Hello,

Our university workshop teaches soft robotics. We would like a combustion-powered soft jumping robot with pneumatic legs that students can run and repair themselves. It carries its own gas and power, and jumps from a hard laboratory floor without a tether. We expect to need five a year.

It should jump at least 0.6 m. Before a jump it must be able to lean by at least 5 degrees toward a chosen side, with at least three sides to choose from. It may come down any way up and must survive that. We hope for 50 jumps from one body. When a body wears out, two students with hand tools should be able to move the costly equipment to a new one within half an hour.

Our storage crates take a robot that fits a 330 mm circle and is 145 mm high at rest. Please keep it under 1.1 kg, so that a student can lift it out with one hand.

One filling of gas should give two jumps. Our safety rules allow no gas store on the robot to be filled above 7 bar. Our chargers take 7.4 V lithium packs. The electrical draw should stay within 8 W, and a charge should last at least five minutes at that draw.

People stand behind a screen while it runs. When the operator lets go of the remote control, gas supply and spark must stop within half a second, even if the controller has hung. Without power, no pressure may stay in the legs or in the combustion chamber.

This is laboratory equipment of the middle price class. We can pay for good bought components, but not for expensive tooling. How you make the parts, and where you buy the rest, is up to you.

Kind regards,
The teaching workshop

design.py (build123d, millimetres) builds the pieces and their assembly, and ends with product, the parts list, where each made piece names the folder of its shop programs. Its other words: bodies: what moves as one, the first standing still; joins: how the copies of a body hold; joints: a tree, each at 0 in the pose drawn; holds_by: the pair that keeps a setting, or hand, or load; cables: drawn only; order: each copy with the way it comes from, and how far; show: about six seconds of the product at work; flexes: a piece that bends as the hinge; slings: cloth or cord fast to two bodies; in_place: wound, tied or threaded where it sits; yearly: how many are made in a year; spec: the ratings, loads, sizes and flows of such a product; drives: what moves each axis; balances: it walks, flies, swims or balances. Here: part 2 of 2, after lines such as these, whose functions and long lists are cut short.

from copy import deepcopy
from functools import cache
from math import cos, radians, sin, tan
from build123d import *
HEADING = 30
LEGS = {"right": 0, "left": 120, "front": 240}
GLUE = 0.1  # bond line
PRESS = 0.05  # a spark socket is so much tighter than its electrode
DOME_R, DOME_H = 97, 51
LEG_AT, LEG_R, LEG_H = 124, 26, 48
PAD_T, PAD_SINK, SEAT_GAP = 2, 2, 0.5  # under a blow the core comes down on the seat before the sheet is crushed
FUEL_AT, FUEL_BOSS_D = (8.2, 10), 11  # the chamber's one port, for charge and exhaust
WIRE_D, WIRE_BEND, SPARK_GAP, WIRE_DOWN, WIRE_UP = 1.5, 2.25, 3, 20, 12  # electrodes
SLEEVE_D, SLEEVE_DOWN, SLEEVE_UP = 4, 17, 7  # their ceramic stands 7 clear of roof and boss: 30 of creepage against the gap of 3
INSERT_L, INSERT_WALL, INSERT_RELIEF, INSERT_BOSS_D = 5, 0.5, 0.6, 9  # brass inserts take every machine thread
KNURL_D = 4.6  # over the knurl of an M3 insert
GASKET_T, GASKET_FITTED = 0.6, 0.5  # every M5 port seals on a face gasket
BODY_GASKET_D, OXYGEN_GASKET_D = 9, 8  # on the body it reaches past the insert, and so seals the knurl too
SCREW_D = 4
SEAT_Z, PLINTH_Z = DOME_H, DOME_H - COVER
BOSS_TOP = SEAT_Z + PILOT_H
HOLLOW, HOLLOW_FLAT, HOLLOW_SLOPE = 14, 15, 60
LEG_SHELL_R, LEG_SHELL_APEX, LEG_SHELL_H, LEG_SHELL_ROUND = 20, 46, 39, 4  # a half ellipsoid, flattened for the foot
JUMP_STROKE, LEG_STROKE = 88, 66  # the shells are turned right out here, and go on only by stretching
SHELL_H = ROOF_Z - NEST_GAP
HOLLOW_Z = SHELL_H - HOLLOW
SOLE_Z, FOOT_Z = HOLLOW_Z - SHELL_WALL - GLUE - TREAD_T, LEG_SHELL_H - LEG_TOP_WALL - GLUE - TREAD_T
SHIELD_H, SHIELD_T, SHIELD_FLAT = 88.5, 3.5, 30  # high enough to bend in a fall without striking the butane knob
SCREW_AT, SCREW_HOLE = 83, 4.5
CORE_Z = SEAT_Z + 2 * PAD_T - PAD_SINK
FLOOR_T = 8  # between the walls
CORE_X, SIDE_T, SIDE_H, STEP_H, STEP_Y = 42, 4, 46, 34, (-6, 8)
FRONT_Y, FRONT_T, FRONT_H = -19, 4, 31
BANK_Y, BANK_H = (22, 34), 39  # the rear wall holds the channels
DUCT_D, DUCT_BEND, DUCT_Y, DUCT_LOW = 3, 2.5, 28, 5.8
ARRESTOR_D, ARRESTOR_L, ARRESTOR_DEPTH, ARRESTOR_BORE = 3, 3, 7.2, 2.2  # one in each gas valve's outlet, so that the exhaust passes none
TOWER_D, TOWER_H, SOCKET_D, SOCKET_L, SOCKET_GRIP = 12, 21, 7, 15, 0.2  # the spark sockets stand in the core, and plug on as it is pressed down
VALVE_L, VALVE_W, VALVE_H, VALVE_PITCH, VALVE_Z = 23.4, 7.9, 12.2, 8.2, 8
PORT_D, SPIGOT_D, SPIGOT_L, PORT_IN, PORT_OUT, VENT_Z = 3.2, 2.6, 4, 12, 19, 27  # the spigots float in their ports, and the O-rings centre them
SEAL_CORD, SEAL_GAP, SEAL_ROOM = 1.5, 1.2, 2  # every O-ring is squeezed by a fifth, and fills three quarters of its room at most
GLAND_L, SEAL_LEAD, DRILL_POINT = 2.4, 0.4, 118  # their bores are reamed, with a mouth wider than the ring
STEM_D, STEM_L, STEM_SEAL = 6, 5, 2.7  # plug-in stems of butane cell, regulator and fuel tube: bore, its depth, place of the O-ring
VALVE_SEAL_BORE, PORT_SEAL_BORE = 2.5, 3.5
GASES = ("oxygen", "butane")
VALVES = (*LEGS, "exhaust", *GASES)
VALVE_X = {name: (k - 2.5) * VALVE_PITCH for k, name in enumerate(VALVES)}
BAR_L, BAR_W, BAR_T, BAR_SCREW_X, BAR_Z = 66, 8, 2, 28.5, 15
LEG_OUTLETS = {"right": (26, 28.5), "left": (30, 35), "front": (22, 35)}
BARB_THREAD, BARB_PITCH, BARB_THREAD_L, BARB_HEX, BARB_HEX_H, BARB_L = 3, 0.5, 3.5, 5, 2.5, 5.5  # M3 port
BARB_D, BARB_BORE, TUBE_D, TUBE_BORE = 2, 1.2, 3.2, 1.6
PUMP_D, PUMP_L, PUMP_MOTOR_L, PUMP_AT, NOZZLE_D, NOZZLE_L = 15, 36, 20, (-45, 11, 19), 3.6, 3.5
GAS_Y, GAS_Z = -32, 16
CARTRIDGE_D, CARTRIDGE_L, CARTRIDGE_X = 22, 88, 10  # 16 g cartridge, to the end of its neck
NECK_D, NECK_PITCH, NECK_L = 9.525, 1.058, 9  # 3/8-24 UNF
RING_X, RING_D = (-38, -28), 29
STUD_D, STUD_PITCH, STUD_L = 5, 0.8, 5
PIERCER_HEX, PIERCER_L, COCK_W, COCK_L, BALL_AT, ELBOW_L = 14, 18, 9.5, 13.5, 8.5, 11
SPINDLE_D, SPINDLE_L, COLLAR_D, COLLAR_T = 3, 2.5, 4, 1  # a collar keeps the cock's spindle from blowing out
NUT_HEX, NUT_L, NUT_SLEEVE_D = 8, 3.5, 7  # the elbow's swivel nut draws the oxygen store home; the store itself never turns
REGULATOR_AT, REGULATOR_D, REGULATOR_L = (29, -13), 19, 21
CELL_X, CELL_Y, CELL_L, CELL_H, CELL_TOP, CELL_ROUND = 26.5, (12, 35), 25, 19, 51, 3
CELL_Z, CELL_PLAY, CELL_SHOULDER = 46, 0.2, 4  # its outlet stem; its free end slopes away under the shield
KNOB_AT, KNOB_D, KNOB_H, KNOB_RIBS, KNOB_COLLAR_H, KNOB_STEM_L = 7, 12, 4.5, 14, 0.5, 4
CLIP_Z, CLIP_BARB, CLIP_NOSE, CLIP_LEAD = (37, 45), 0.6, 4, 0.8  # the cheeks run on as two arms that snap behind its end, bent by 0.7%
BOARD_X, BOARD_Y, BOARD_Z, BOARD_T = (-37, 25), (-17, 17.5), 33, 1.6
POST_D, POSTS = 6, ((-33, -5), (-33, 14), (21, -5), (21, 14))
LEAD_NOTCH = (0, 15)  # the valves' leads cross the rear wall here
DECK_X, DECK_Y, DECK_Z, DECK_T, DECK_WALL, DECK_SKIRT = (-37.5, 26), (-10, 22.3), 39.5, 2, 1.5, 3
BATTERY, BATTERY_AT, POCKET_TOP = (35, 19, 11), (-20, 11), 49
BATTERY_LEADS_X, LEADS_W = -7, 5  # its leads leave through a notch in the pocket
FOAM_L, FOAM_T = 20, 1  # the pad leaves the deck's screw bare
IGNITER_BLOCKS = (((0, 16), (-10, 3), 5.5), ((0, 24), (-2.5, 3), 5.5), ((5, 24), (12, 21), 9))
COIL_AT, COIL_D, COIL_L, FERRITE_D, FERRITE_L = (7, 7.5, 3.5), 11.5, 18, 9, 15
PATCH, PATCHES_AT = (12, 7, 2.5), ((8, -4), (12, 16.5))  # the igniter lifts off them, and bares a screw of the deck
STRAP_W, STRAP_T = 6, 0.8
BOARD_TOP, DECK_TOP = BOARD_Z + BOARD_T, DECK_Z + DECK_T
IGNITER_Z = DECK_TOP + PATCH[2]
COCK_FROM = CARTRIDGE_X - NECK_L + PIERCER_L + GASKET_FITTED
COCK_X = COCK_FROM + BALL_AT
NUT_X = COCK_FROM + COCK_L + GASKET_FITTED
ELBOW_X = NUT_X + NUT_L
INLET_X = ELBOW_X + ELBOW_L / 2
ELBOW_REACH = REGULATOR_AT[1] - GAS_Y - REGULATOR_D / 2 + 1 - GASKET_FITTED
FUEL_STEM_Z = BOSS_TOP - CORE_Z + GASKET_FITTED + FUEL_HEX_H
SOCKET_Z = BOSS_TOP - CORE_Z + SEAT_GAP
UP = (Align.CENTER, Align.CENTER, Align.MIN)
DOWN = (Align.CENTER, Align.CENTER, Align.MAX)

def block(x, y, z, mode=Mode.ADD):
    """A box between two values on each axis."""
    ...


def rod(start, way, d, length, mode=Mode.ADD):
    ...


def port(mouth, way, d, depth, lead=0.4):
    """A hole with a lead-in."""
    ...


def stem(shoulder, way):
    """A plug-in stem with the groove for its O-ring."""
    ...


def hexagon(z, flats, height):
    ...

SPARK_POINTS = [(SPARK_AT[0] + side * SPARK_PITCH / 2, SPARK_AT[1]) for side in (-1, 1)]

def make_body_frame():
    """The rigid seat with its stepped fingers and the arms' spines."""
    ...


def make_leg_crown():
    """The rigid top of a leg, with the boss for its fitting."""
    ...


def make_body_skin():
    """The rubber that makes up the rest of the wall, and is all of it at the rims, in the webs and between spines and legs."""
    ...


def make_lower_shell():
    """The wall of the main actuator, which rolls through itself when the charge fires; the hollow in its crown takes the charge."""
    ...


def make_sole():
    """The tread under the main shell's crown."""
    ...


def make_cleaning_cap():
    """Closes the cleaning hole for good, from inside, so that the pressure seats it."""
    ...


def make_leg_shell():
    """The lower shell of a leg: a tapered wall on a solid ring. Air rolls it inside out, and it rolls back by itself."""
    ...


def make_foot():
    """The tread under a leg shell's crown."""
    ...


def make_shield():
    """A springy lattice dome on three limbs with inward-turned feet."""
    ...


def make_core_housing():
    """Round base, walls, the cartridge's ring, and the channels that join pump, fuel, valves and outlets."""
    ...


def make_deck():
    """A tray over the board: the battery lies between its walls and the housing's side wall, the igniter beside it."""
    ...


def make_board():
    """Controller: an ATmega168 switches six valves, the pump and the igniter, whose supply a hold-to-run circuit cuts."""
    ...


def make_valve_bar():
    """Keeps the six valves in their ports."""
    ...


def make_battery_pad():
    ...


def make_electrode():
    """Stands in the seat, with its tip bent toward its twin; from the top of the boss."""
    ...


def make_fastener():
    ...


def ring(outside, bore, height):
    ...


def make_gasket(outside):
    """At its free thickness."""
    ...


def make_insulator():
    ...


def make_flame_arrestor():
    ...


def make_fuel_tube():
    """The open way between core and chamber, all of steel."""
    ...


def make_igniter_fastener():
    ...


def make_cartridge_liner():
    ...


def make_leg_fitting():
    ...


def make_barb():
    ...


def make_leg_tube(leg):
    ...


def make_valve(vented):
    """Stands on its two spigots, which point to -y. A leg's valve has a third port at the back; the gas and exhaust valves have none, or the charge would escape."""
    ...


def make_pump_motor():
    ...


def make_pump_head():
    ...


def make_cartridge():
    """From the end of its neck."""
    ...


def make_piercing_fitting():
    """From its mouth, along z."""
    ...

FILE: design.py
def make_ball_valve():
    """From the middle of its ball."""
    with BuildPart() as body:
        block((0.5 - BALL_AT, COCK_L - BALL_AT - 0.5), (-COCK_W / 2, COCK_W / 2), (-COCK_W / 2, COCK_W / 2))
        chamfer(body.edges(), 0.6)
        rod((-BALL_AT, 0, 0), (1, 0, 0), OXYGEN_GASKET_D, COCK_L)
        rod((COCK_L - BALL_AT, 0, 0), (1, 0, 0), STUD_D, STUD_L)
        port((-BALL_AT, 0, 0), (1, 0, 0), STUD_D, STUD_L + 1)
        rod((-BALL_AT, 0, 0), (1, 0, 0), BARB_BORE, COCK_L + STUD_L, Mode.SUBTRACT)
        rod((0, 0, COCK_W / 2), (0, 0, -1), SPINDLE_D + GLUE, SPINDLE_L, Mode.SUBTRACT)
        rod((0, 0, COCK_W / 2 - SPINDLE_L), (0, 0, 1), COLLAR_D + GLUE, COLLAR_T + GLUE, Mode.SUBTRACT)
    return body.part


def make_ball_valve_handle():
    with BuildPart() as handle:
        rod((0, 0, COCK_W / 2 - SPINDLE_L), (0, 0, 1), SPINDLE_D, SPINDLE_L + 1.5)
        rod((0, 0, COCK_W / 2 - SPINDLE_L), (0, 0, 1), COLLAR_D, COLLAR_T)
        with BuildSketch(Plane.XY.offset(COCK_W / 2 + 1)):
            SlotOverall(8, 3.2)
        extrude(amount=3)
    return handle.part


def make_elbow():
    """From the face that its swivel nut turns on; its stud points to +y, and turns in the block under a hexagon key."""
    with BuildPart() as elbow:
        block((0, ELBOW_L), (-COCK_W / 2, COCK_W / 2), (-COCK_W / 2, COCK_W / 2))
        chamfer(elbow.edges(), 0.6)
        rod((ELBOW_L / 2, 0, 0), (0, 1, 0), OXYGEN_GASKET_D, ELBOW_REACH)
        rod((ELBOW_L / 2, 0, 0), (0, 1, 0), STUD_D, ELBOW_REACH + STUD_L)
        rod((0, 0, 0), (1, 0, 0), NUT_SLEEVE_D + GLUE, NUT_L, Mode.SUBTRACT)
        rod((0, 0, 0), (1, 0, 0), BARB_BORE + 0.3, ELBOW_L / 2 + 1, Mode.SUBTRACT)
        rod((ELBOW_L / 2, 0, 0), (0, 1, 0), BARB_BORE, ELBOW_REACH + STUD_L, Mode.SUBTRACT)
        with BuildSketch(Plane.XZ.offset(COCK_W / 2)):
            with Locations((ELBOW_L / 2, 0)):
                RegularPolygon(1.25, 6, major_radius=False)
        extrude(amount=-1.5, mode=Mode.SUBTRACT)
    return elbow.part


def make_elbow_nut():
    """From its mouth, along z; its sleeve is captive and sealed in the elbow."""
    with BuildPart() as nut:
        hexagon(0, NUT_HEX, NUT_L)
        rod((0, 0, NUT_L), (0, 0, 1), NUT_SLEEVE_D, NUT_L)
        port((0, 0, 0), (0, 0, 1), STUD_D, STUD_L + 1)
        rod((0, 0, 0), (0, 0, 1), BARB_BORE + 0.3, 2 * NUT_L, Mode.SUBTRACT)
    return nut.part


def make_regulator():
    """From the shoulder of its outlet stem; the inlet is on a flat toward -y."""
    inlet, flat = INLET_X - REGULATOR_AT[0], 1 - REGULATOR_D / 2
    with BuildPart() as regulator:
        with BuildSketch():
            r, end = REGULATOR_D / 2, REGULATOR_L
            Polygon((0, 0), (end + 7, 0), (end + 7, 6.5), (end + 6, 7.5), (end + 2.5, 7.5), (end + 2.5, 6.5), (end + 1.5, 6.5), (end + 1.5, 7.5), (end, 7.5), (end - 1.5, r), (3, r), (2, 5), (0, 5), align=None)
        revolve(axis=Axis.X)
        stem((0, 0, 0), (-1, 0, 0))
        block((0, end), (flat, -REGULATOR_D), (-r, r), Mode.SUBTRACT)
        port((inlet, flat, 0), (0, 1, 0), STUD_D, STUD_L + 1)
        port((end + 7, 0, 0), (-1, 0, 0), STUD_D, STUD_L + 1)
        rod((-STEM_L, 0, 0), (1, 0, 0), BARB_BORE, 2 * STEM_L, Mode.SUBTRACT)
    return regulator.part


def make_regulator_screw():
    with BuildPart() as screw:
        rod((REGULATOR_L + 7 - STUD_L, 0, 0), (1, 0, 0), STUD_D, STUD_L + 5)
        chamfer(screw.edges().sort_by(Axis.X)[-1], 0.8)
        with BuildSketch(Plane.YZ.offset(REGULATOR_L + 12)):
            RegularPolygon(1.25, 6, major_radius=False)
        extrude(amount=-2.5, mode=Mode.SUBTRACT)
    return screw.part


def make_butane_cell():
    """From the shoulder of its stem. The flow valve draws from the vapour room under the knob; it is refilled in place, through its free end."""
    top, (front, rear) = CELL_TOP - CELL_Z, [y - DUCT_Y for y in CELL_Y]
    with BuildPart() as cell:
        block((0, CELL_L), (front, rear), (top - CELL_H, top))
        fillet(cell.edges().filter_by(Axis.X), CELL_ROUND)
        chamfer(cell.edges().group_by(Axis.X)[0], CLIP_LEAD)
        split(bisect_by=Plane((CELL_L - CELL_SHOULDER, 0, top), z_dir=(1, 0, 1)), keep=Keep.BOTTOM)
        rod((KNOB_AT, 0, top), (0, 0, 1), KNOB_D - 3, KNOB_COLLAR_H)
        stem((0, 0, 0), (-1, 0, 0))
        rod((-STEM_L, 0, 0), (1, 0, 0), BARB_BORE, STEM_L + 2, Mode.SUBTRACT)
        rod((KNOB_AT, 0, top + KNOB_COLLAR_H), (0, 0, -1), BARB_THREAD, KNOB_STEM_L + 1, Mode.SUBTRACT)
        port((CELL_L, (front + rear) / 2, top - CELL_H / 2), (-1, 0, 0), DUCT_D, 2)  # filling valve
    return cell.part


def make_seal(bore):
    with BuildPart() as seal:
        Torus((bore + SEAL_CORD) / 2, SEAL_CORD / 2)
    return seal.part


def make_butane_knob():
    """The ribbed wheel that sets the cell's flow."""
    with BuildPart() as knob:
        Cylinder(KNOB_D / 2, KNOB_H, align=UP)
        chamfer(knob.edges().sort_by(Axis.Z)[-1], 1.2)
        with PolarLocations(KNOB_D / 2, KNOB_RIBS):
            Cylinder(0.7, KNOB_H, align=UP, mode=Mode.SUBTRACT)
        Cylinder(BARB_THREAD / 2, KNOB_STEM_L, align=DOWN)
    return knob.part


def make_battery():
    with BuildPart() as battery:
        Box(*BATTERY, align=UP)
        fillet(battery.edges(), 1.5)
    return battery.part


def make_igniter():
    """From the underside of its blocks."""
    with BuildPart() as igniter:
        for x, y, height in IGNITER_BLOCKS:
            block(x, y, (0, height))
        fillet(igniter.edges().filter_by(Axis.Z), 0.8)
        rod(COIL_AT, (1, 0, 0), COIL_D, COIL_L)
        rod(COIL_AT, (1, 0, 0), FERRITE_D, FERRITE_L, Mode.SUBTRACT)
    return igniter.part


def make_igniter_ferrite():
    """The rod inside the spark coil, whose end lies bare."""
    with BuildPart() as ferrite:
        rod(COIL_AT, (1, 0, 0), FERRITE_D, FERRITE_L)
        chamfer(ferrite.edges().sort_by(Axis.X)[0], 0.3)
    return ferrite.part


def make_strap():
    """Round battery, pad and deck; from the deck's underside."""
    width, height = BATTERY[1], DECK_T + FOAM_T + BATTERY[2]
    with BuildPart() as strap:
        with BuildSketch(Plane.YZ):
            with Locations((0, height / 2)):
                RectangleRounded(width + 2 * STRAP_T, height + 2 * STRAP_T, STRAP_T)
                Rectangle(width, height, mode=Mode.SUBTRACT)
        extrude(amount=STRAP_W / 2, both=True)
    return strap.part


def make_spark_plug():
    """Insulated push-on socket of a spark lead: its boot covers the ceramic, and a funnel leads the wire in."""
    with BuildPart() as socket:
        Cylinder(SOCKET_D / 2, SOCKET_L, align=UP)
        chamfer(socket.edges().sort_by(Axis.Z)[-1], 0.5)
        port((0, 0, 0), (0, 0, 1), SLEEVE_D + 2 * GLUE, SLEEVE_UP, 0.6)
        port((0, 0, SLEEVE_UP), (0, 0, 1), WIRE_D - PRESS, WIRE_UP - SLEEVE_UP, 0.8)
    return socket.part


def make_ph_connector():
    """JST PH, two ways, top entry: socket with its keyed plug; from the middle of its pins."""
    with BuildPart() as connector:
        block((-2.95, 2.95), (-2.8, 1.7), (0, 6))
        block((-2.9, 2.9), (-2.3, 1.2), (6, 8))
        block((-0.6, 0.6), (1.2, 1.7), (6, 8))
    return connector.part


def make_zh_connector():
    """JST ZH, two ways, top entry: too small for the battery's plug; from the middle of its pins."""
    with BuildPart() as connector:
        block((-2.25, 2.25), (-2.2, 1.3), (0, 4.5))
        block((-2.2, 2.2), (-1.8, 0.9), (4.5, 5.6))
    return connector.part


def make_sh_connector(ways):
    """JST SH, side entry: socket with its keyed plug, which leaves toward -y."""
    with BuildPart() as connector:
        block((-ways / 2 - 1, ways / 2 + 1), (-2.6, 1.7), (0, 2.9))
        block((-ways / 2 - 1.5, ways / 2 + 1.5), (-4.6, -2.6), (0.1, 2.8))
    return connector.part


def make_arming_link():
    """Two-pin header at 2.54 mm, with its pull-tab jumper."""
    with BuildPart() as link:
        Box(5, 2.5, 8.5, align=UP)
        Box(4, 0.8, 13.5, align=UP)
    return link.part


def make_tilt_sensor():
    with BuildPart() as sensor:
        Box(5, 5, 2, align=UP)
    return sensor.part


def screw(d, length, head_d, head_h, drive):
    with BuildPart() as part:
        Cylinder(head_d / 2, head_h, align=UP)
        chamfer(part.edges().sort_by(Axis.Z)[-1], head_h / 10 if drive else head_h / 3)
        Cylinder(d / 2, length, align=DOWN)
        chamfer(part.edges().sort_by(Axis.Z)[0], d / 9 if drive else d / 3)
        with BuildSketch(Plane.XY.offset(head_h)):
            if drive:
                RegularPolygon(drive / 2, 6, major_radius=False)
            else:
                Rectangle(d, 0.5)
                Rectangle(0.5, d)
        extrude(amount=-0.55 * head_h, mode=Mode.SUBTRACT)
    return part.part


def make_shield_screw():
    return screw(SCREW_D, 8, 7, 4, 3)  # ISO 4762 M4 x 8


def make_core_screw():
    return screw(2.2, 9.5, 4.2, 1.8, 0)  # thread-forming, 2.2 x 9.5


def make_insert(thread):
    with BuildPart() as insert:
        Cylinder(thread / 2 + INSERT_WALL, INSERT_L, align=DOWN)
        Cylinder(thread / 2, INSERT_L, align=DOWN, mode=Mode.SUBTRACT)
    return insert.part


def make_barb_insert():
    return ring(KNURL_D, BARB_THREAD, INSERT_L)


# Sockets on the board: place and turn
BATTERY_SOCKET, IGNITER_SOCKET, PUMP_SOCKET, VALVE_SOCKET = (-0.5, -13, 0), (20.5, -13.5, 0), (-25.7, -13.7, 0), (8, 14.2, 180)
ARMING_SOCKET = (14.6, -13.3, 90)
TILT_SENSOR_PLACE = (-8, 3, 0)

BODY = Rot(0, 0, HEADING)
CORE = BODY * Pos(0, 0, CORE_Z)
ARMS = [BODY * Rot(0, 0, angle) for angle in LEGS.values()]
ALONG_X, TO_LEFT, TO_REAR = Rot(0, 90, 0), Rot(0, -90, 0), Rot(-90, 0, 0)
BARB_PLACES = [CORE * Pos(-CORE_X, y, z) * TO_LEFT for y, z in LEG_OUTLETS.values()]
BODY_PORTS = [*[arm * Pos(LEG_AT, 0, DOME_H) for arm in ARMS], BODY * Pos(*FUEL_AT, BOSS_TOP)]
OXYGEN_JOINTS = [*[CORE * Pos(x - GASKET_FITTED, GAS_Y, GAS_Z) * ALONG_X for x in (COCK_FROM, NUT_X)], CORE * Pos(INLET_X, GAS_Y + ELBOW_REACH, GAS_Z) * TO_REAR]
STEMS = [CORE * Pos(CELL_X, DUCT_Y, CELL_Z) * TO_LEFT, CORE * Pos(*REGULATOR_AT, GAS_Z) * TO_LEFT, CORE * Pos(*FUEL_AT, FUEL_STEM_Z)]
ON_GASKET, SQUEEZED = Pos(0, 0, GASKET_FITTED), Pos(0, 0, (GASKET_FITTED - GASKET_T) / 2)
on_board = lambda socket: CORE * Pos(*socket[:2], BOARD_TOP) * Rot(0, 0, socket[2])

if __name__ == "__main__":
    leg_shell, foot, leg_fitting, barb = make_leg_shell(), make_foot(), make_leg_fitting(), make_barb()
    leg_valve, gas_valve, valve_seal, port_seal = make_valve(True), make_valve(False), make_seal(VALVE_SEAL_BORE), make_seal(PORT_SEAL_BORE)
    fastener, electrode, insulator, spark_plug = make_fastener(), make_electrode(), make_insulator(), make_spark_plug()

    barb_insert, screw_insert, port_insert = make_barb_insert(), make_insert(SCREW_D), make_insert(STUD_D)
    body_gasket, oxygen_gasket, patch = make_gasket(BODY_GASKET_D), make_gasket(OXYGEN_GASKET_D), make_igniter_fastener()
    leg_crown, arrestor = make_leg_crown(), make_flame_arrestor()
    shield_screw, core_screw = make_shield_screw(), make_core_screw()
    assembly = Compound(children=[
        BODY * make_body_frame(),  # Body frame-1
        *[arm * Pos(LEG_AT, 0, 0) * leg_crown for arm in ARMS],  # Leg crown
        BODY * make_body_skin(),  # Body skin-1
        BODY * make_lower_shell(),  # Lower shell-1
        BODY * Pos(0, 0, SOLE_Z) * make_sole(),  # Sole-1
        BODY * Pos(0, 0, HOLLOW_Z) * make_cleaning_cap(),  # Cleaning cap-1
        *[arm * Pos(LEG_AT, 0, 0) * leg_shell for arm in ARMS],  # Leg shell
        *[arm * Pos(LEG_AT, 0, FOOT_Z) * foot for arm in ARMS],  # Foot
        *[arm * Pos(SCREW_AT, 0, DOME_H) * screw_insert for arm in ARMS],  # Screw insert
        *[place * port_insert for place in BODY_PORTS],  # Port insert
        *[place * SQUEEZED * body_gasket for place in BODY_PORTS],  # Body gasket
        *[place * ON_GASKET * leg_fitting for place in BODY_PORTS[:3]],  # Leg fitting
        BODY_PORTS[3] * ON_GASKET * make_fuel_tube(),  # Fuel tube-1
        *[BODY * Pos(*point, BOSS_TOP - SLEEVE_DOWN) * insulator for point in SPARK_POINTS],  # Insulator
        *[BODY * Pos(*point, BOSS_TOP) * Rot(0, 0, 180 * k) * electrode for k, point in enumerate(SPARK_POINTS)],  # Electrode
        *[CORE * Pos(*point, SOCKET_Z) * spark_plug for point in SPARK_POINTS],  # Spark socket
        BODY * Pos(0, 0, SEAT_Z) * fastener,  # Seat fastener-1
        BODY * Pos(0, 0, SEAT_Z + PAD_T) * fastener,  # Core fastener-1
        CORE * make_core_housing(),  # Core housing-1
        *[place * Pos(0, 0, -INSERT_L) * barb_insert for place in BARB_PLACES],  # Barb insert
        *[place * barb for place in BARB_PLACES],  # Barb
        *[CORE * Pos(VALVE_X[gas], BANK_Y[1] - ARRESTOR_DEPTH, PORT_OUT) * TO_REAR * arrestor for gas in GASES],  # Flame arrestor
        *[CORE * Pos(VALVE_X[name], BANK_Y[1], VALVE_Z) * leg_valve for name in LEGS],  # Leg valve
        CORE * Pos(VALVE_X["exhaust"], BANK_Y[1], VALVE_Z) * make_valve(False),  # Exhaust valve-1
        *[CORE * Pos(VALVE_X[name], BANK_Y[1], VALVE_Z) * gas_valve for name in GASES],  # Gas valve
        *[CORE * Pos(x, BANK_Y[1] - GLAND_L + SEAL_ROOM / 2, z) * TO_REAR * valve_seal for x in VALVE_X.values() for z in (PORT_IN, PORT_OUT)],  # Valve seal
        CORE * Pos(0, BANK_Y[1] + VALVE_H, BAR_Z) * TO_REAR * make_valve_bar(),  # Valve bar-1
        *[CORE * Pos(side * BAR_SCREW_X, BANK_Y[1] + VALVE_H + BAR_T, BAR_Z) * TO_REAR * core_screw for side in (-1, 1)],  # Core screw
        *[CORE * Pos(*point, BOARD_TOP + 3) * core_screw for point in POSTS],  # Core screw
        CORE * Pos(PUMP_AT) * make_pump_motor(),  # Pump motor-1
        CORE * Pos(PUMP_AT) * make_pump_head(),  # Pump head-1
        CORE * Pos(PUMP_AT) * Pos(PUMP_L + GLAND_L - SEAL_ROOM / 2, 0, 0) * ALONG_X * port_seal,  # Port seal-1
        *[place * Pos(0, 0, STEM_SEAL) * port_seal for place in STEMS],  # Port seal
        CORE * Pos(sum(RING_X) / 2, GAS_Y, GAS_Z) * ALONG_X * make_cartridge_liner(),  # Cartridge liner-1
        CORE * Pos(CARTRIDGE_X, GAS_Y, GAS_Z) * make_cartridge(),  # Oxygen cartridge-1
        CORE * Pos(CARTRIDGE_X - NECK_L, GAS_Y, GAS_Z) * ALONG_X * make_piercing_fitting(),  # Piercing fitting-1
        CORE * Pos(COCK_X, GAS_Y, GAS_Z) * make_ball_valve(),  # Ball valve-1
        CORE * Pos(COCK_X, GAS_Y, GAS_Z) * make_ball_valve_handle(),  # Ball valve handle-1
        CORE * Pos(ELBOW_X, GAS_Y, GAS_Z) * make_elbow(),  # Elbow-1
        CORE * Pos(NUT_X, GAS_Y, GAS_Z) * ALONG_X * make_elbow_nut(),  # Elbow nut-1
        *[place * SQUEEZED * oxygen_gasket for place in OXYGEN_JOINTS],  # Oxygen gasket
        CORE * Pos(*REGULATOR_AT, GAS_Z) * make_regulator(),  # Regulator-1
        CORE * Pos(*REGULATOR_AT, GAS_Z) * make_regulator_screw(),  # Regulator screw-1
        CORE * Pos(CELL_X, DUCT_Y, CELL_Z) * make_butane_cell(),  # Butane cell-1
        CORE * Pos(CELL_X + KNOB_AT, DUCT_Y, CELL_TOP + KNOB_COLLAR_H) * make_butane_knob(),  # Butane knob-1
        CORE * Pos(0, 0, BOARD_Z) * make_board(),  # Board-1
        on_board(BATTERY_SOCKET) * make_ph_connector(),  # Battery connector-1
        on_board(IGNITER_SOCKET) * make_zh_connector(),  # Igniter connector-1
        on_board(PUMP_SOCKET) * make_sh_connector(2),  # Pump connector-1
        on_board(VALVE_SOCKET) * make_sh_connector(12),  # Valve connector-1
        on_board(ARMING_SOCKET) * make_arming_link(),  # Arming link-1
        on_board(TILT_SENSOR_PLACE) * make_tilt_sensor(),  # Tilt sensor-1
        CORE * make_deck(),  # Deck-1
        CORE * Pos(*BATTERY_AT, DECK_TOP) * make_battery_pad(),  # Battery pad-1
        CORE * Pos(*BATTERY_AT, DECK_TOP + FOAM_T) * make_battery(),  # Battery-1
        CORE * Pos(*BATTERY_AT, DECK_Z) * make_strap(),  # Battery strap-1
        *[CORE * Pos(*point, DECK_TOP) * patch for point in PATCHES_AT],  # Igniter fastener
        CORE * Pos(0, 0, IGNITER_Z) * make_igniter(),  # Igniter-1
        CORE * Pos(0, 0, IGNITER_Z) * make_igniter_ferrite(),  # Igniter ferrite-1
        BODY * make_leg_tube("right"),  # Right leg tube-1
        BODY * make_leg_tube("left"),  # Left leg tube-1
        BODY * make_leg_tube("front"),  # Front leg tube-1
        BODY * Pos(0, 0, DOME_H) * make_shield(),  # Shield-1
        *[arm * Pos(SCREW_AT, 0, DOME_H + SHIELD_T) * shield_screw for arm in ARMS],  # Shield screw
    ])


def spot(x, y, z, frame=CORE):
    return [round(v, 3) for v in (frame * Pos(x, y, z)).position]


def way(x, y, z):
    return [round(v, 4) for v in Vector(x, y, z).normalized().rotate(Axis.Z, HEADING)]


def lead(d, colour, *points):
    """A wire through points of the core, each with its direction."""
    return {"d": d, "finish": f"{colour} plastic", "through": [["body", spot(*point), way(*direction)] for point, direction in points]}


def valve_lead(k, pole):
    x, lane, top, z = list(VALVE_X.values())[k] + pole - 0.5, VALVE_SOCKET[0] - 5.5 + 2 * k + pole, VALVE_Z + VALVE_L, BOARD_TOP + 1.4
    y = BANK_Y[1] + 4.5 + 1.2 * abs(k - 3.5) + pole
    side = 1 if lane > x else -1
    across = [((x + 4 * side, y, z), (side, 0, 0)), ((lane - 4 * side, y, z), (side, 0, 0))] if abs(lane - x) > 8.5 else []
    return lead(0.8, ("red", "black")[pole], ((x, y, top), (0, 0, 1)), *across, ((lane, BANK_Y[1] - 1, z), (0, -1, 0)), ((lane, VALVE_SOCKET[1] + 4.6, z), (0, -1, 0)))


def pump_lead(pole):
    """From the motor, under the board and round its front edge."""
    x, end, under, z = PUMP_SOCKET[0] + pole - 0.5, PUMP_SOCKET[1] - 4.6, (FRONT_H + BOARD_Z) / 2 - 0.4, BOARD_TOP + 1.4
    bend, side = (z - under) / 2, PUMP_AT[1] - PUMP_D / 2
    return lead(0.8, ("red", "black")[pole], ((x - 1, side, PUMP_AT[2]), (0, -1, 0)), ((x, FRONT_Y + FRONT_T + 3, under), (0, -1, 0)), ((x, end, under), (0, -1, 0)), ((x, end - bend, under + bend), (0, 0, 1)), ((x, end, z), (0, 1, 0)))


def igniter_lead(pole):
    """From the step in the oscillator's front down to its plug."""
    x, y, top = IGNITER_SOCKET[0] + 1.5 * (pole - 0.5), IGNITER_SOCKET[1] - 0.5, BOARD_TOP + 5.6
    _, (face, _), height = IGNITER_BLOCKS[1]
    return lead(0.95, ("red", "black")[pole], ((x, face, IGNITER_Z + height / 2), (0, -1, 0)), ((x, y, top + 1), (0, 0, -1)), ((x, y, top), (0, 0, -1)))


def battery_lead(pole):
    """Through the notch in the pocket's wall, along the deck beside the igniter, and over into its plug."""
    lane, x, y, top = BATTERY_LEADS_X + 2 * pole - 1, BATTERY_SOCKET[0] + 2 * pole - 1, BATTERY_SOCKET[1] - 0.5, BOARD_TOP + 8
    z = DECK_TOP + 4.5 + 1.5 * pole
    start = (lane, BATTERY_AT[1] - BATTERY[1] / 2, z), (0, -1, 0)
    return lead(1.2, ("red", "black")[pole], start, ((lane, DECK_Y[0] + 3, z + 0.5), (0.2, -1, 0)), ((x - 3, y + 2, z + 0.5), (1, -0.7, 0)), ((x, y, top), (0, 0, -1)))


def spark_lead(k):
    """From the coil's end down past the board, and over the manifold, as far under the board's ground plane as it can lie."""
    (x, y), lane, face, run, bend = SPARK_POINTS[k], COIL_AT[1] - 2.4 * k, COIL_AT[0] + COIL_L, TOWER_H + 5.5, 6
    high = IGNITER_Z + COIL_AT[2]
    down = [((face + bend, lane, z), (0, 0, -1)) for z in (high - bend, run + bend + 1)]
    over = (x + 5.5, y + 2.5 + k, run), (-1, -0.45 - 0.3 * k, 0)
    return lead(1.8, "white", ((face, lane, high), (1, 0, 0)), *down, ((face - 1, lane - 1, run), (-1, -0.3, 0)), over, ((x, y, TOWER_H), (0, 0, -1)), ((x, y, SOCKET_Z + SOCKET_L), (0, 0, -1)))


def thread(male, d, pitch, start, end):
    return {"male": male, "d": d, "pitch": pitch, "from": list(start), "to": list(end)}


def stud(start, direction):
    return thread(True, STUD_D, STUD_PITCH, start, Vector(start) + Vector(direction) * STUD_L)


def socket(start, direction):
    return thread(False, STUD_D, STUD_PITCH, start, Vector(start) + Vector(direction) * (STUD_L + 1))


def valve_port(name, z):
    return spot(VALVE_X[name], DUCT_Y + 1, z)


def copies(name, count):
    return [f"{name}-{k + 1}" for k in range(count)]


def put(names, direction, travel):
    return {"put": names, "from": way(*direction), "travel": travel}


GREEN, SMOKE = "#c3d3b2", "#34342f"
TUBING = {"bought": "polyurethane tube 3.2 x 1.6, 7 bar", "material": "TPU", "finish": "clear", "tube": TUBE_D, "flexible": True}
FASTENER = {"bought": "mushroom-head fastener, mated pair of self-adhesive sheets, 18 N/cm2 in pull, die-cut from 100 mm tape", "material": "polyolefin", "finish": "black plastic", "grams": 4.6}
PUMP = "miniature diaphragm air pump with DC motor, 6 V 1.2 W, 0.5 l/min, 0.5 bar"
COCK = "miniature ball valve M5, fluorocarbon seals, cleaned for oxygen"
REGULATOR = "miniature pressure regulator, inlet M5, plug-in outlet stem, 0 to 2 bar, cleaned for oxygen"  # set to 1 bar: the cartridge gives 104 ml, two charges of 50
ELBOW = "adjustable elbow fitting M5, sealed swivel stud to sealed swivel nut, cleaned for oxygen"
CELL = "refillable butane fuel cell 3.3 g in 8 ml, flat, with evaporator and vapour flow valve"
IGNITER = "continuous-spark igniter module of a gas lighter, potted, 7.4 V 3.5 W, 10 kV"
LEG_AXES = [spot(LEG_AT, 0, LEG_SHELL_H / 2, arm) for arm in ARMS]
IN_CHAMBER = [0, 0, SHELL_H - HOLLOW / 2]
INSERTS = {**dict(zip(copies("Port insert", 3), copies("Leg crown", 3))), **{insert: "Body frame-1" for insert in ("Port insert-4", *copies("Screw insert", 3))}}
VALVE_COPIES = [*copies("Leg valve", 3), "Exhaust valve-1", *copies("Gas valve", 2)]
SEALED = ["Pump head-1", "Butane cell-1", "Regulator-1", "Fuel tube-1"]
ELECTRODES = list(zip(copies("Electrode", 2), copies("Insulator", 2), copies("Spark socket", 2)))
ON_BOARD = [*(f"{name} connector-1" for name in ("Battery", "Igniter", "Pump", "Valve")), "Arming link-1", "Tilt sensor-1"]
LEG_NAMES = [f"{leg} leg" for leg in LEGS]
WALL_TOPS = [(SIDE_T / 2 - CORE_X, DUCT_Y, SIDE_H), ((LEAD_NOTCH[1] + CELL_X) / 2, DUCT_Y, CELL_TOP)]

PIECES = {
    "Body frame": {"folder": "body_frame", "material": "PA12", "finish": f"{GREEN} plastic"},
    "Leg crown": {"folder": "leg_crown", "material": "PA12", "finish": f"{GREEN} plastic"},
    # Skin and shells are polyurethane casting rubber: the skin cures cold, to 60 Shore A and 6 MPa; the shells cure hot, to 80 Shore A and 20 MPa
    "Body skin": {"folder": "body_skin", "material": "rubber", "finish": f"{GREEN} plastic"},
    "Lower shell": {"folder": "lower_shell", "material": "rubber", "finish": f"{GREEN} plastic"},
    "Sole": {"folder": "sole", "material": "rubber NBR", "finish": f"{GREEN} plastic"},
    "Cleaning cap": {"folder": "cleaning_cap", "material": "PA12", "finish": f"{GREEN} plastic"},
    "Leg shell": {"folder": "leg_shell", "material": "rubber", "finish": f"{GREEN} plastic"},
    "Foot": {"folder": "foot", "material": "rubber NBR", "finish": f"{GREEN} plastic"},
    "Shield": {"folder": "shield", "material": "PA12", "finish": "#dde3ea plastic"},
    "Core housing": {"folder": "core_housing", "material": "resin", "finish": f"{SMOKE} plastic"},
    "Deck": {"folder": "deck", "material": "resin", "finish": "#4a555e plastic"},
    "Board": {"folder": "board", "material": "FR4"},
    "Valve bar": {"folder": "valve_bar", "material": "aluminium 5052-H32", "finish": "aluminium"},
    "Battery pad": {"folder": "battery_pad", "material": "foam", "finish": "black foam"},
    "Electrode": {"folder": "electrode", "material": "stainless steel 304", "finish": "stainless steel"},
    "Leg fitting": {"bought": "hose barb fitting M5, hose 1.6 mm, nylon", "material": "PA6", "finish": "#b4bac4 plastic", "grams": 0.8, "threads": [stud((0, 0, 0), (0, 0, -1))]},
    "Barb": {"bought": "hose barb fitting M3, hose 1.6 mm, with thread sealant", "material": "brass", "finish": "blackened steel", "grams": 0.7, "threads": [thread(True, BARB_THREAD, BARB_PITCH, (0, 0, 0), (0, 0, -BARB_THREAD_L))]},
    "Barb insert": {"bought": "knurled brass bush M3 x 5 for bonding, 4.6 across", "material": "brass", "finish": "brass", "grams": 0.4, "threads": [thread(False, BARB_THREAD, BARB_PITCH, (0, 0, INSERT_L), (0, 0, 0))]},
    "Body gasket": {"bought": "flat gasket for M5 ports, 5.1 x 9 x 0.6", "material": "rubber FKM", "finish": "black rubber", "grams": 0.05},
    "Oxygen gasket": {"bought": "flat gasket for M5 ports, 5.1 x 8 x 0.6, cleaned for oxygen", "material": "rubber FKM", "finish": "black rubber", "grams": 0.03},
    "Fuel tube": {"bought": "stem adapter M5 to plug-in stem, bore 2 mm, cleaned for oxygen", "material": "stainless steel 316", "finish": "stainless steel", "grams": 2.1, "threads": [stud((0, 0, 0), (0, 0, -1))]},
    "Flame arrestor": {"bought": "flame arrestor, sintered stainless plug 3 x 3, 40 um, cleaned for oxygen", "material": "stainless steel 316", "finish": "stainless steel", "grams": 0.1},
    "Insulator": {"bought": "glazed alumina insulator tube 4 x 1.6 x 24", "material": "ceramic", "finish": "white plastic", "grams": 1},
    "Screw insert": {"bought": "INSERT M4x5"},
    "Port insert": {"bought": "INSERT M5x5"},
    "Shield screw": {"bought": "ISO4762 M4x8", "finish": "blackened steel"},
    "Core screw": {"bought": "TAPPING 2.2x9.5"},
    "Seat fastener": FASTENER,
    "Core fastener": FASTENER,
    "Spark socket": {"bought": "insulated push-on socket 1.5 mm for spark leads, 15 kV", "material": "silicone", "finish": "black rubber", "grams": 0.7},
    "Leg valve": {"bought": "miniature solenoid valve 3/2, vents at rest, 5 V 0.5 W, 2 bar", "material": "PBT-GF30", "finish": "black plastic", "grams": 4.5},
    "Exhaust valve": {"bought": "miniature solenoid valve 2/2, open at rest, fluorocarbon seals, cleaned for oxygen, 5 V 0.5 W, 6.9 bar", "material": "PBT-GF30", "finish": "black plastic", "grams": 4.5},
    "Gas valve": {"bought": "miniature solenoid valve 2/2, closed at rest, fluorocarbon seals, cleaned for oxygen, 5 V 0.5 W, 6.9 bar", "material": "PBT-GF30", "finish": "black plastic", "grams": 4.5},
    "Valve seal": {"bought": f"ORING {VALVE_SEAL_BORE}x{SEAL_CORD}", "material": "rubber FKM"},
    "Pump motor": {"bought": PUMP, "material": "steel", "finish": "#8a8f98 paint", "grams": 12},
    "Pump head": {"bought": PUMP, "material": "ABS", "finish": "black plastic", "grams": 4},
    # The store rides on the combustion chamber, so it is filled far under its rating, and changed for a full one after two jumps
    "Oxygen cartridge": {"bought": "gas cartridge 16 g, 20 ml, 3/8-24 UNF, rated 62 bar, cleaned for oxygen, refilled with oxygen to 6.2 bar", "material": "steel", "finish": "#687484 paint", "grams": 43, "threads": [thread(True, NECK_D, NECK_PITCH, (0, 0, 0), (-NECK_L, 0, 0))]},
    "Piercing fitting": {"bought": "cartridge piercing fitting 3/8-24 UNF to M5, with its neck seal of fluorocarbon, cleaned for oxygen", "material": "stainless steel 303", "finish": "stainless steel", "grams": 18, "threads": [thread(False, NECK_D, NECK_PITCH, (0, 0, 0), (0, 0, NECK_L)), stud((0, 0, PIERCER_L), (0, 0, 1))]},
    "Ball valve": {"bought": COCK, "material": "stainless steel 303", "finish": "stainless steel", "grams": 9, "threads": [socket((-BALL_AT, 0, 0), (1, 0, 0)), stud((COCK_L - BALL_AT, 0, 0), (1, 0, 0))]},
    "Ball valve handle": {"bought": COCK, "material": "stainless steel 303", "finish": "stainless steel", "grams": 1},
    "Elbow": {"bought": ELBOW, "material": "stainless steel 303", "finish": "stainless steel", "grams": 9, "threads": [stud((ELBOW_L / 2, ELBOW_REACH, 0), (0, 1, 0))]},
    "Elbow nut": {"bought": ELBOW, "material": "stainless steel 303", "finish": "stainless steel", "grams": 1.7, "threads": [socket((0, 0, 0), (0, 0, 1))]},
    "Regulator": {"bought": REGULATOR, "material": "brass", "finish": "brass", "grams": 45, "threads": [socket((INLET_X - REGULATOR_AT[0], 1 - REGULATOR_D / 2, 0), (0, 1, 0)), socket((REGULATOR_L + 7, 0, 0), (-1, 0, 0))]},
    "Regulator screw": {"bought": REGULATOR, "material": "stainless steel 303", "finish": "stainless steel", "grams": 1.4, "threads": [stud((REGULATOR_L + 7, 0, 0), (-1, 0, 0))]},
    "Butane cell": {"bought": CELL, "material": "PA6", "finish": "#2c3238 plastic", "grams": 13, "threads": [thread(False, BARB_THREAD, BARB_PITCH, (KNOB_AT, 0, CELL_TOP - CELL_Z + KNOB_COLLAR_H), (KNOB_AT, 0, CELL_TOP - CELL_Z - KNOB_STEM_L))]},
    "Butane knob": {"bought": CELL, "material": "acetal (POM)", "finish": "black plastic", "grams": 1, "threads": [thread(True, BARB_THREAD, BARB_PITCH, (0, 0, 0), (0, 0, -KNOB_STEM_L))]},
    "Port seal": {"bought": f"ORING {PORT_SEAL_BORE}x{SEAL_CORD}", "material": "rubber FKM"},
    "Cartridge liner": {"bought": "self-adhesive foam tape 8 x 1", "material": "foam", "finish": "black foam", "grams": 0.1},
    "Igniter fastener": {"bought": "low mushroom-head fastener, mated pair of self-adhesive strips 12 x 7", "material": "polyolefin", "finish": "black plastic", "grams": 0.15},
    "Arming link": {"bought": "pin header 2.54 mm, 2 ways, with pull-tab jumper, 3 A", "material": "PA6", "finish": "black plastic", "grams": 0.3},
    "Tilt sensor": {"bought": "acceleration sensor for tilt, 2 axes, analogue, 5 V, 5 x 5 x 2", "material": "ceramic", "finish": "black plastic", "grams": 0.15},
    "Battery": {"bought": "lithium polymer battery 2S 7.4 V 180 mAh 20C, with protection board and thermistor", "material": "lithium polymer", "finish": "#8c1420 plastic", "grams": 13},
    "Battery strap": {"bought": "hook-and-loop strap 6 mm", "material": "fabric", "finish": "black fabric", "grams": 0.4, "flexible": True},
    "Igniter": {"bought": IGNITER, "material": "epoxy", "finish": "#1618a0 plastic", "grams": 9.5},
    "Igniter ferrite": {"bought": IGNITER, "material": "ferrite", "finish": "#8d8a88 plastic", "grams": 4.5},
    "Battery connector": {"bought": "connector JST PH, 2 ways, keyed socket and plug, 2 A", "material": "PA6", "finish": "white plastic", "grams": 0.3},
    "Igniter connector": {"bought": "connector JST ZH, 2 ways, keyed socket and plug, 1 A", "material": "PA6", "finish": "white plastic", "grams": 0.15},
    "Pump connector": {"bought": "connector JST SH, 2 ways, keyed socket and plug, 1 A", "material": "PA6", "finish": "white plastic", "grams": 0.1},
    "Valve connector": {"bought": "connector JST SH, 12 ways, keyed socket and plug, 1 A", "material": "PA6", "finish": "white plastic", "grams": 0.4},
    "Right leg tube": TUBING,
    "Left leg tube": TUBING,
    "Front leg tube": TUBING,
}
COUNTS = {
    "Leg crown": 3, "Flame arrestor": 2, "Leg shell": 3, "Foot": 3, "Leg fitting": 3, "Screw insert": 3, "Port insert": 4, "Barb insert": 3, "Body gasket": 4, "Oxygen gasket": 3, "Shield screw": 3, "Igniter fastener": 2,
    "Electrode": 2, "Insulator": 2, "Spark socket": 2, "Barb": 3, "Leg valve": 3, "Gas valve": 2, "Valve seal": 12, "Port seal": 4, "Core screw": 6,
}
MOVING = {"sole": ["Sole-1", "Cleaning cap-1"], **{f"{leg} foot": [foot] for leg, foot in zip(LEGS, copies("Foot", 3))}, "handle": ["Ball valve handle-1"]}
EVERY_COPY = [copy for name in PIECES for copy in copies(name, COUNTS.get(name, 1))]

product = {
    "name": "Combustion-powered soft jumping robot",
    "yearly": 5,
    "pieces": PIECES,
    "bodies": {**MOVING, "body": [copy for copy in EVERY_COPY if not any(copy in names for names in MOVING.values())]},
    "balances": True,  # it leaves the ground in a jump, but stands without power
    "joins": [
        *[["Body skin-1", rigid, "overmould"] for rigid in ("Body frame-1", *copies("Leg crown", 3))],
        ["Lower shell-1", "Body skin-1", "glue"],
        ["Sole-1", "Lower shell-1", "glue"],
        *[["Cleaning cap-1", other, "glue"] for other in ("Lower shell-1", "Sole-1")],
        *[[shell, "Body skin-1", "glue"] for shell in copies("Leg shell", 3)],
        *[[foot, shell, "glue"] for foot, shell in zip(copies("Foot", 3), copies("Leg shell", 3))],
        *[[insert, host, "press"] for insert, host in INSERTS.items()],  # knurled, and melted in
        *[[insert, "Core housing-1", "glue"] for insert in copies("Barb insert", 3)],
        *[join for wire, sleeve, plug in ELECTRODES for join in ([sleeve, "Body frame-1", "glue"], [wire, sleeve, "glue"], [plug, wire, "press"], [plug, "Core housing-1", "press"])],
        ["Seat fastener-1", "Body frame-1", "glue"],
        ["Core fastener-1", "Core housing-1", "glue"],
        *[[plug, "Core housing-1", "press"] for plug in copies("Flame arrestor", 2)],
        # The store's two threads upstream of the ball are set in a removable thread locker that is rated for oxygen; it is refilled through the cock
        *[["Piercing fitting-1", other, "glue"] for other in ("Oxygen cartridge-1", "Ball valve-1")],
        ["Cartridge liner-1", "Core housing-1", "glue"],
        ["Pump motor-1", "Core housing-1", "glue"],  # bedded in silicone, which can be cut to change the pump
        # The O-rings only grip by their squeeze; bar, silicone, snap arms and bracket hold valves, pump, cell and regulator
        *[[seal, "Core housing-1", "press"] for seal in (*copies("Valve seal", 12), *copies("Port seal", 4))],
        *[[seal, VALVE_COPIES[k // 2], "press"] for k, seal in enumerate(copies("Valve seal", 12))],
        *[[seal, part, "press"] for seal, part in zip(copies("Port seal", 4), SEALED)],
        ["Butane cell-1", "Core housing-1", "snap"],
        *[[part, "Board-1", "solder"] for part in ON_BOARD],
        ["Battery pad-1", "Deck-1", "glue"],
        *[[patch, side, "glue"] for patch in copies("Igniter fastener", 2) for side in ("Deck-1", "Igniter-1")],
        ["Battery strap-1", "Deck-1", "tie"],  # closed by its own hooks and loops
        ["Battery strap-1", "Battery-1", "tie"],
        # Tubes are pushed over barbs
        *[[f"{leg.title()} leg tube-1", f"{end}-{k + 1}", "press"] for k, leg in enumerate(LEGS) for end in ("Barb", "Leg fitting")],
    ],
    # The sole is what the robot pushes off from; the body rises from it, and each foot comes down from the body.
    "joints": [
        {"name": "jump", "type": "slide", "on": "sole", "moves": "body", "at": [0, 0, LEG_SHELL_H / 2], "axis": [0, 0, 1], "range": [0, JUMP_STROKE], "flexes": "Lower shell-1"},
        *[{"name": name, "type": "slide", "on": "body", "moves": f"{leg} foot", "at": at, "axis": [0, 0, -1], "range": [0, LEG_STROKE], "flexes": shell} for name, leg, at, shell in zip(LEG_NAMES, LEGS, LEG_AXES, copies("Leg shell", 3))],
        # Open as drawn, shut at 90. Regulator screw and butane knob are set once, and have no joints
        {"name": "oxygen cock", "type": "hinge", "on": "body", "moves": "handle", "at": spot(COCK_X, GAS_Y, GAS_Z + COCK_W / 2), "axis": [0, 0, -1], "range": [0, 90], "holds_by": ["Ball valve-1", "Ball valve handle-1"]},
    ],
    # Their rims are too stiff to turn over, so they have no second rest: vented, a leg rolls back from any stroke with 0.03 bar to spare, the main shell with 0.01.
    "slings": [["Lower shell-1", "body", "sole"], *[[shell, "body", f"{leg} foot"] for leg, shell in zip(LEGS, copies("Leg shell", 3))]],
    # Legs: 0.3 bar snaps the crown through; then 0.3 and 0.5 bar on 8 cm2, less 0.1 bar to roll the shell; 0.5 l/min.
    # Gas drives each axis; the pieces named are the walls of its chamber that it pushes on
    "drives": [
        {"joint": "jump", "by": ["Sole-1", "Lower shell-1"], "rated": 150, "peak": 500, "speed": 3900},
        *[{"joint": name, "by": [shell, foot], "rated": 15, "peak": 30, "speed": 7} for name, shell, foot in zip(LEG_NAMES, copies("Leg shell", 3), copies("Foot", 3))],
    ],
    # Rails: battery 7.4 V, 3.6 A at most, through fuse F1 (2 A) and the main switch's transistor Q9 to VBAT; U2 gives 5 V, 30 mA, to the logic and the tilt sensor.
    # RUN, 7.4 V and 1.3 A: from VBAT through the stop transistor Q10; it feeds every drive. ARMED, 0.7 A: from RUN through the arming link, which the controller reads.
    # Leg and exhaust valves (RUN), oxygen and butane valves (ARMED), 0.1 A each, pulsed down to 5 V: Q1 to Q6, valve connector. Pump (RUN; 0.2 A, pulsed to 6 V): Q7, pump connector.
    # Igniter (ARMED; 0.5 A): Q8, igniter connector; two spark leads to the electrodes.
    # Start and stop, from behind a screen: the infrared receiver U3 retriggers the monostable U4, which alone holds Q10 on; the controller has no way to it.
    # 0.2 s after the remote's key is let go RUN is dead, whatever the controller or Q1 to Q8 do; the controller won't start if it finds ARMED live without a key.
    # That, the main switch, the fuse or a flat battery shuts oxygen and butane, stops the spark, and vents legs and chamber.
    # The chamber isn't purged: 87 ml stay in it. After a misfire the arming link is pulled, and the lower shell is worked by hand, in the open, to flush it through the exhaust. That isn't safe with a live charge: a seventh valve, still to come, must first let the pump flush it with air from behind the screen.
    "cables": [
        *[valve_lead(k, pole) for k in range(len(VALVES)) for pole in (0, 1)],
        *[pump_lead(pole) for pole in (0, 1)],
        *[battery_lead(pole) for pole in (0, 1)],
        *[igniter_lead(pole) for pole in (0, 1)],
        *[spark_lead(k) for k in (0, 1)],
    ],
    "order": [
        {"put": ["Body frame-1", *copies("Leg crown", 3)]},  # on the mould's core
        {"put": ["Body skin-1"], "in_place": "poured"},
        put(list(INSERTS), (0, 0, 1), 12),
        put(copies("Insulator", 2), (0, 0, -1), 65),
        put(copies("Electrode", 2), (0, 0, -1), 70),
        put(copies("Body gasket", 4), (0, 0, 1), 15),
        put(copies("Leg fitting", 3), (0, 0, 1), 15),
        {"group": "fuel inlet", "steps": [{"put": ["Fuel tube-1"]}, put(["Port seal-4"], (0, 0, 1), 6)]},
        put(["@fuel inlet"], (0, 0, 1), 15),
        {"group": "main lower shell", "steps": [{"put": ["Lower shell-1"]}, put(["Cleaning cap-1"], (0, 0, 1), 25), put(["Sole-1"], (0, 0, -1), 35)]},
        put(["@main lower shell"], (0, 0, -1), 55),
        *[step for name, shell, foot in zip(LEG_NAMES, copies("Leg shell", 3), copies("Foot", 3)) for step in ({"group": name, "steps": [{"put": [shell]}, put([foot], (0, 0, -1), 40)]}, put([f"@{name}"], (0, 0, -1), 40))],
        put(["Seat fastener-1"], (0, 0, 1), 25),
        # The core is finished and tried on the bench; fuel and spark plug in as it is pressed on
        {"group": "core", "steps": [
            {"put": ["Core housing-1"]},
            put(["Core fastener-1", *copies("Spark socket", 2)], (0, 0, -1), 25),
            put([*copies("Barb insert", 3), "Cartridge liner-1"], (-1, 0, 0), 15),
            put(copies("Barb", 3), (-1, 0, 0), 12),
            put(copies("Flame arrestor", 2), (0, 1, 0), 25),
            put(copies("Valve seal", 12), (0, 1, 0), 20),
            *[put([valve], (0, 1, 0), 20) for valve in VALVE_COPIES],
            put(["Valve bar-1"], (0, 1, 0), 15),
            put(copies("Core screw", 2), (0, 1, 0), 15),
            put(["Port seal-1"], (-1, 0, 0), 45),
            put(["Pump motor-1", "Pump head-1"], (-1, 0, 0), 45),
            {"group": "regulator", "steps": [{"put": ["Regulator-1", "Regulator screw-1"]}, put(["Port seal-3"], (-1, 0, 0), 6)]},
            put(["@regulator"], (1, 0, 0), 35),
            {"group": "elbow", "steps": [{"put": ["Elbow-1", "Elbow nut-1"]}, put(["Oxygen gasket-3"], (0, 1, 0), 8)]},
            put(["@elbow"], (0, -1, 0), 25),
            {"group": "controller", "steps": [{"put": ["Board-1"]}, put(ON_BOARD, (0, 0, 1), 10)]},
            put(["@controller"], (0, 0, 1), 40),
            put(["Deck-1"], (0, 0, 1), 35),
            put(copies("Core screw", 6)[2:], (0, 0, 1), 25),
            put([*copies("Igniter fastener", 2), "Battery pad-1"], (0, 0, 1), 25),
            put(["Igniter-1", "Igniter ferrite-1"], (0, 0, 1), 25),
            put(["Battery-1"], (0, 0, 1), 25),
            {"put": ["Battery strap-1"], "in_place": "wound"},
            {"group": "butane store", "steps": [{"put": ["Butane cell-1", "Butane knob-1"]}, put(["Port seal-2"], (-1, 0, 0), 6)]},
            put(["@butane store"], (1, 0, 0), 40),
        ]},
        put(["@core"], (0, 0, 1), 25),  # a cup under the lower shell backs the seat, and a hand on the housing presses the sheet home, one corner after another
        put(["Shield-1"], (0, 0, 1), 75),
        put(copies("Shield screw", 3), (0, 0, 1), 80),  # with a removable thread locker
        *[{"put": [f"{leg.title()} leg tube-1"], "in_place": "threaded"} for leg in LEGS],
        {"group": "oxygen store", "steps": [
            {"put": ["Ball valve-1", "Ball valve handle-1"]},
            put(["Oxygen gasket-1"], (-1, 0, 0), 8),
            put(["Oxygen gasket-2"], (1, 0, 0), 8),
            put(["Piercing fitting-1"], (-1, 0, 0), 10),
            put(["Oxygen cartridge-1"], (-1, 0, 0), 15),
        ]},
        put(["@oxygen store"], (-1, 0, 0), 100),  # it slides in with its handle up, and a spanner turns the elbow's nut
    ],
    # The burnt gas shrinks as it cools; the shell's 0.01 bar drives the last 58 ml out through the exhaust valve's 1.2 mm in under 3 s.
    "show": [
        {"move": {name: FOOT_Z for name in LEG_NAMES}, "seconds": 0.6},
        {"move": {"jump": 24, **{name: FOOT_Z + 24 for name in LEG_NAMES}}, "seconds": 1.2},
        {"move": {"jump": JUMP_STROKE}, "seconds": 0.4},
        {"move": {name: LEG_STROKE for name in LEG_NAMES}, "seconds": 0.6},
        {"move": {"jump": LEG_STROKE - FOOT_Z}, "seconds": 0.6},
        {"move": {"jump": JUMP_STROKE}, "seconds": 0.4},
        {"move": {"jump": LEG_STROKE - FOOT_Z}, "seconds": 0.7},
        {"move": {"jump": 0, **{name: 0 for name in LEG_NAMES}}, "seconds": 3},
    ],

    "spec": {
        "grams": 970,
        "volts": 7.4,
        "watts": 8,
        "flows": [
            *[{"of": "air", "bar": 0.5, "in": spot(PUMP_AT[0] + PUMP_L + NOZZLE_L + 0.5, *PUMP_AT[1:]), "out": valve_port(leg, PORT_IN), "bore": 1} for leg in LEGS],
            {"of": "oxygen", "bar": 2, "in": spot(REGULATOR_AT[0] - STEM_L - 0.5, REGULATOR_AT[1], GAS_Z), "out": valve_port("oxygen", PORT_IN), "bore": 1},
            {"of": "butane", "bar": 3.5, "in": spot(CELL_X - STEM_L - 0.5, DUCT_Y, CELL_Z), "out": valve_port("butane", PORT_IN), "bore": 1},
            *[{"of": "air", "bar": 0.5, "in": valve_port(leg, PORT_OUT), "out": spot(LEG_AT, 0, LEG_SHELL_H + 4, arm), "bore": 1} for leg, arm in zip(LEGS, ARMS)],
            *[{"of": gas, "bar": 1, "in": valve_port(gas, PORT_OUT), "out": IN_CHAMBER, "bore": 1} for gas in GASES],
            {"of": "burnt gas", "bar": 1, "in": IN_CHAMBER, "out": valve_port("exhaust", PORT_OUT), "bore": 1},
            {"of": "burnt gas", "bar": 1, "in": valve_port("exhaust", PORT_IN), "out": spot(VALVE_X["exhaust"], BANK_Y[1] - 0.5, DUCT_LOW), "bore": 1},
        ],
        # The lower shell is turned out at 0.15 bar. At 1 bar it is a hemisphere whose wall bears about 2 MPa, a tenth of its strength; it would balloon at 1.4.
        # A fall on the shield's crown, 7.2 J, bends it by 13.5 with 1070 N, for milliseconds, and the arms give 4 at most before they break: it stays clear of the butane knob only while they hold, and their roots may be too thin for that. The core's walls are rated for a blow of 2000 N all the same.
        # In that fall the core hangs on its fastener sheet.
        # A landing on one leg at 60 degrees, 4.2 J, bends the arm's rubber with 230 N at most.
        "loads": [
            {"in": "Leg shell-1", "bar": 0.5},
            *[{"in": wall, "bar": 1} for wall in ("Lower shell-1", "Body skin-1", "Body frame-1")],
            {"on": "Leg crown-1", "newtons": 230, "way": way(-sin(radians(60)), 0, cos(radians(60))), "at": spot(LEG_AT + 19, 0, 30, BODY)},
            {"on": "Shield-1", "newtons": 1070, "way": [0, 0, -1], "at": [0, 0, DOME_H + SHIELD_H]},
            *[{"on": "Core housing-1", "newtons": 2000, "way": [0, 0, -1], "at": spot(*top)} for top in WALL_TOPS],
            {"on": "Core housing-1", "newtons": 413, "way": [0, 0, 1], "at": spot(0, 0, FLOOR_T)},
        ],
    },
}
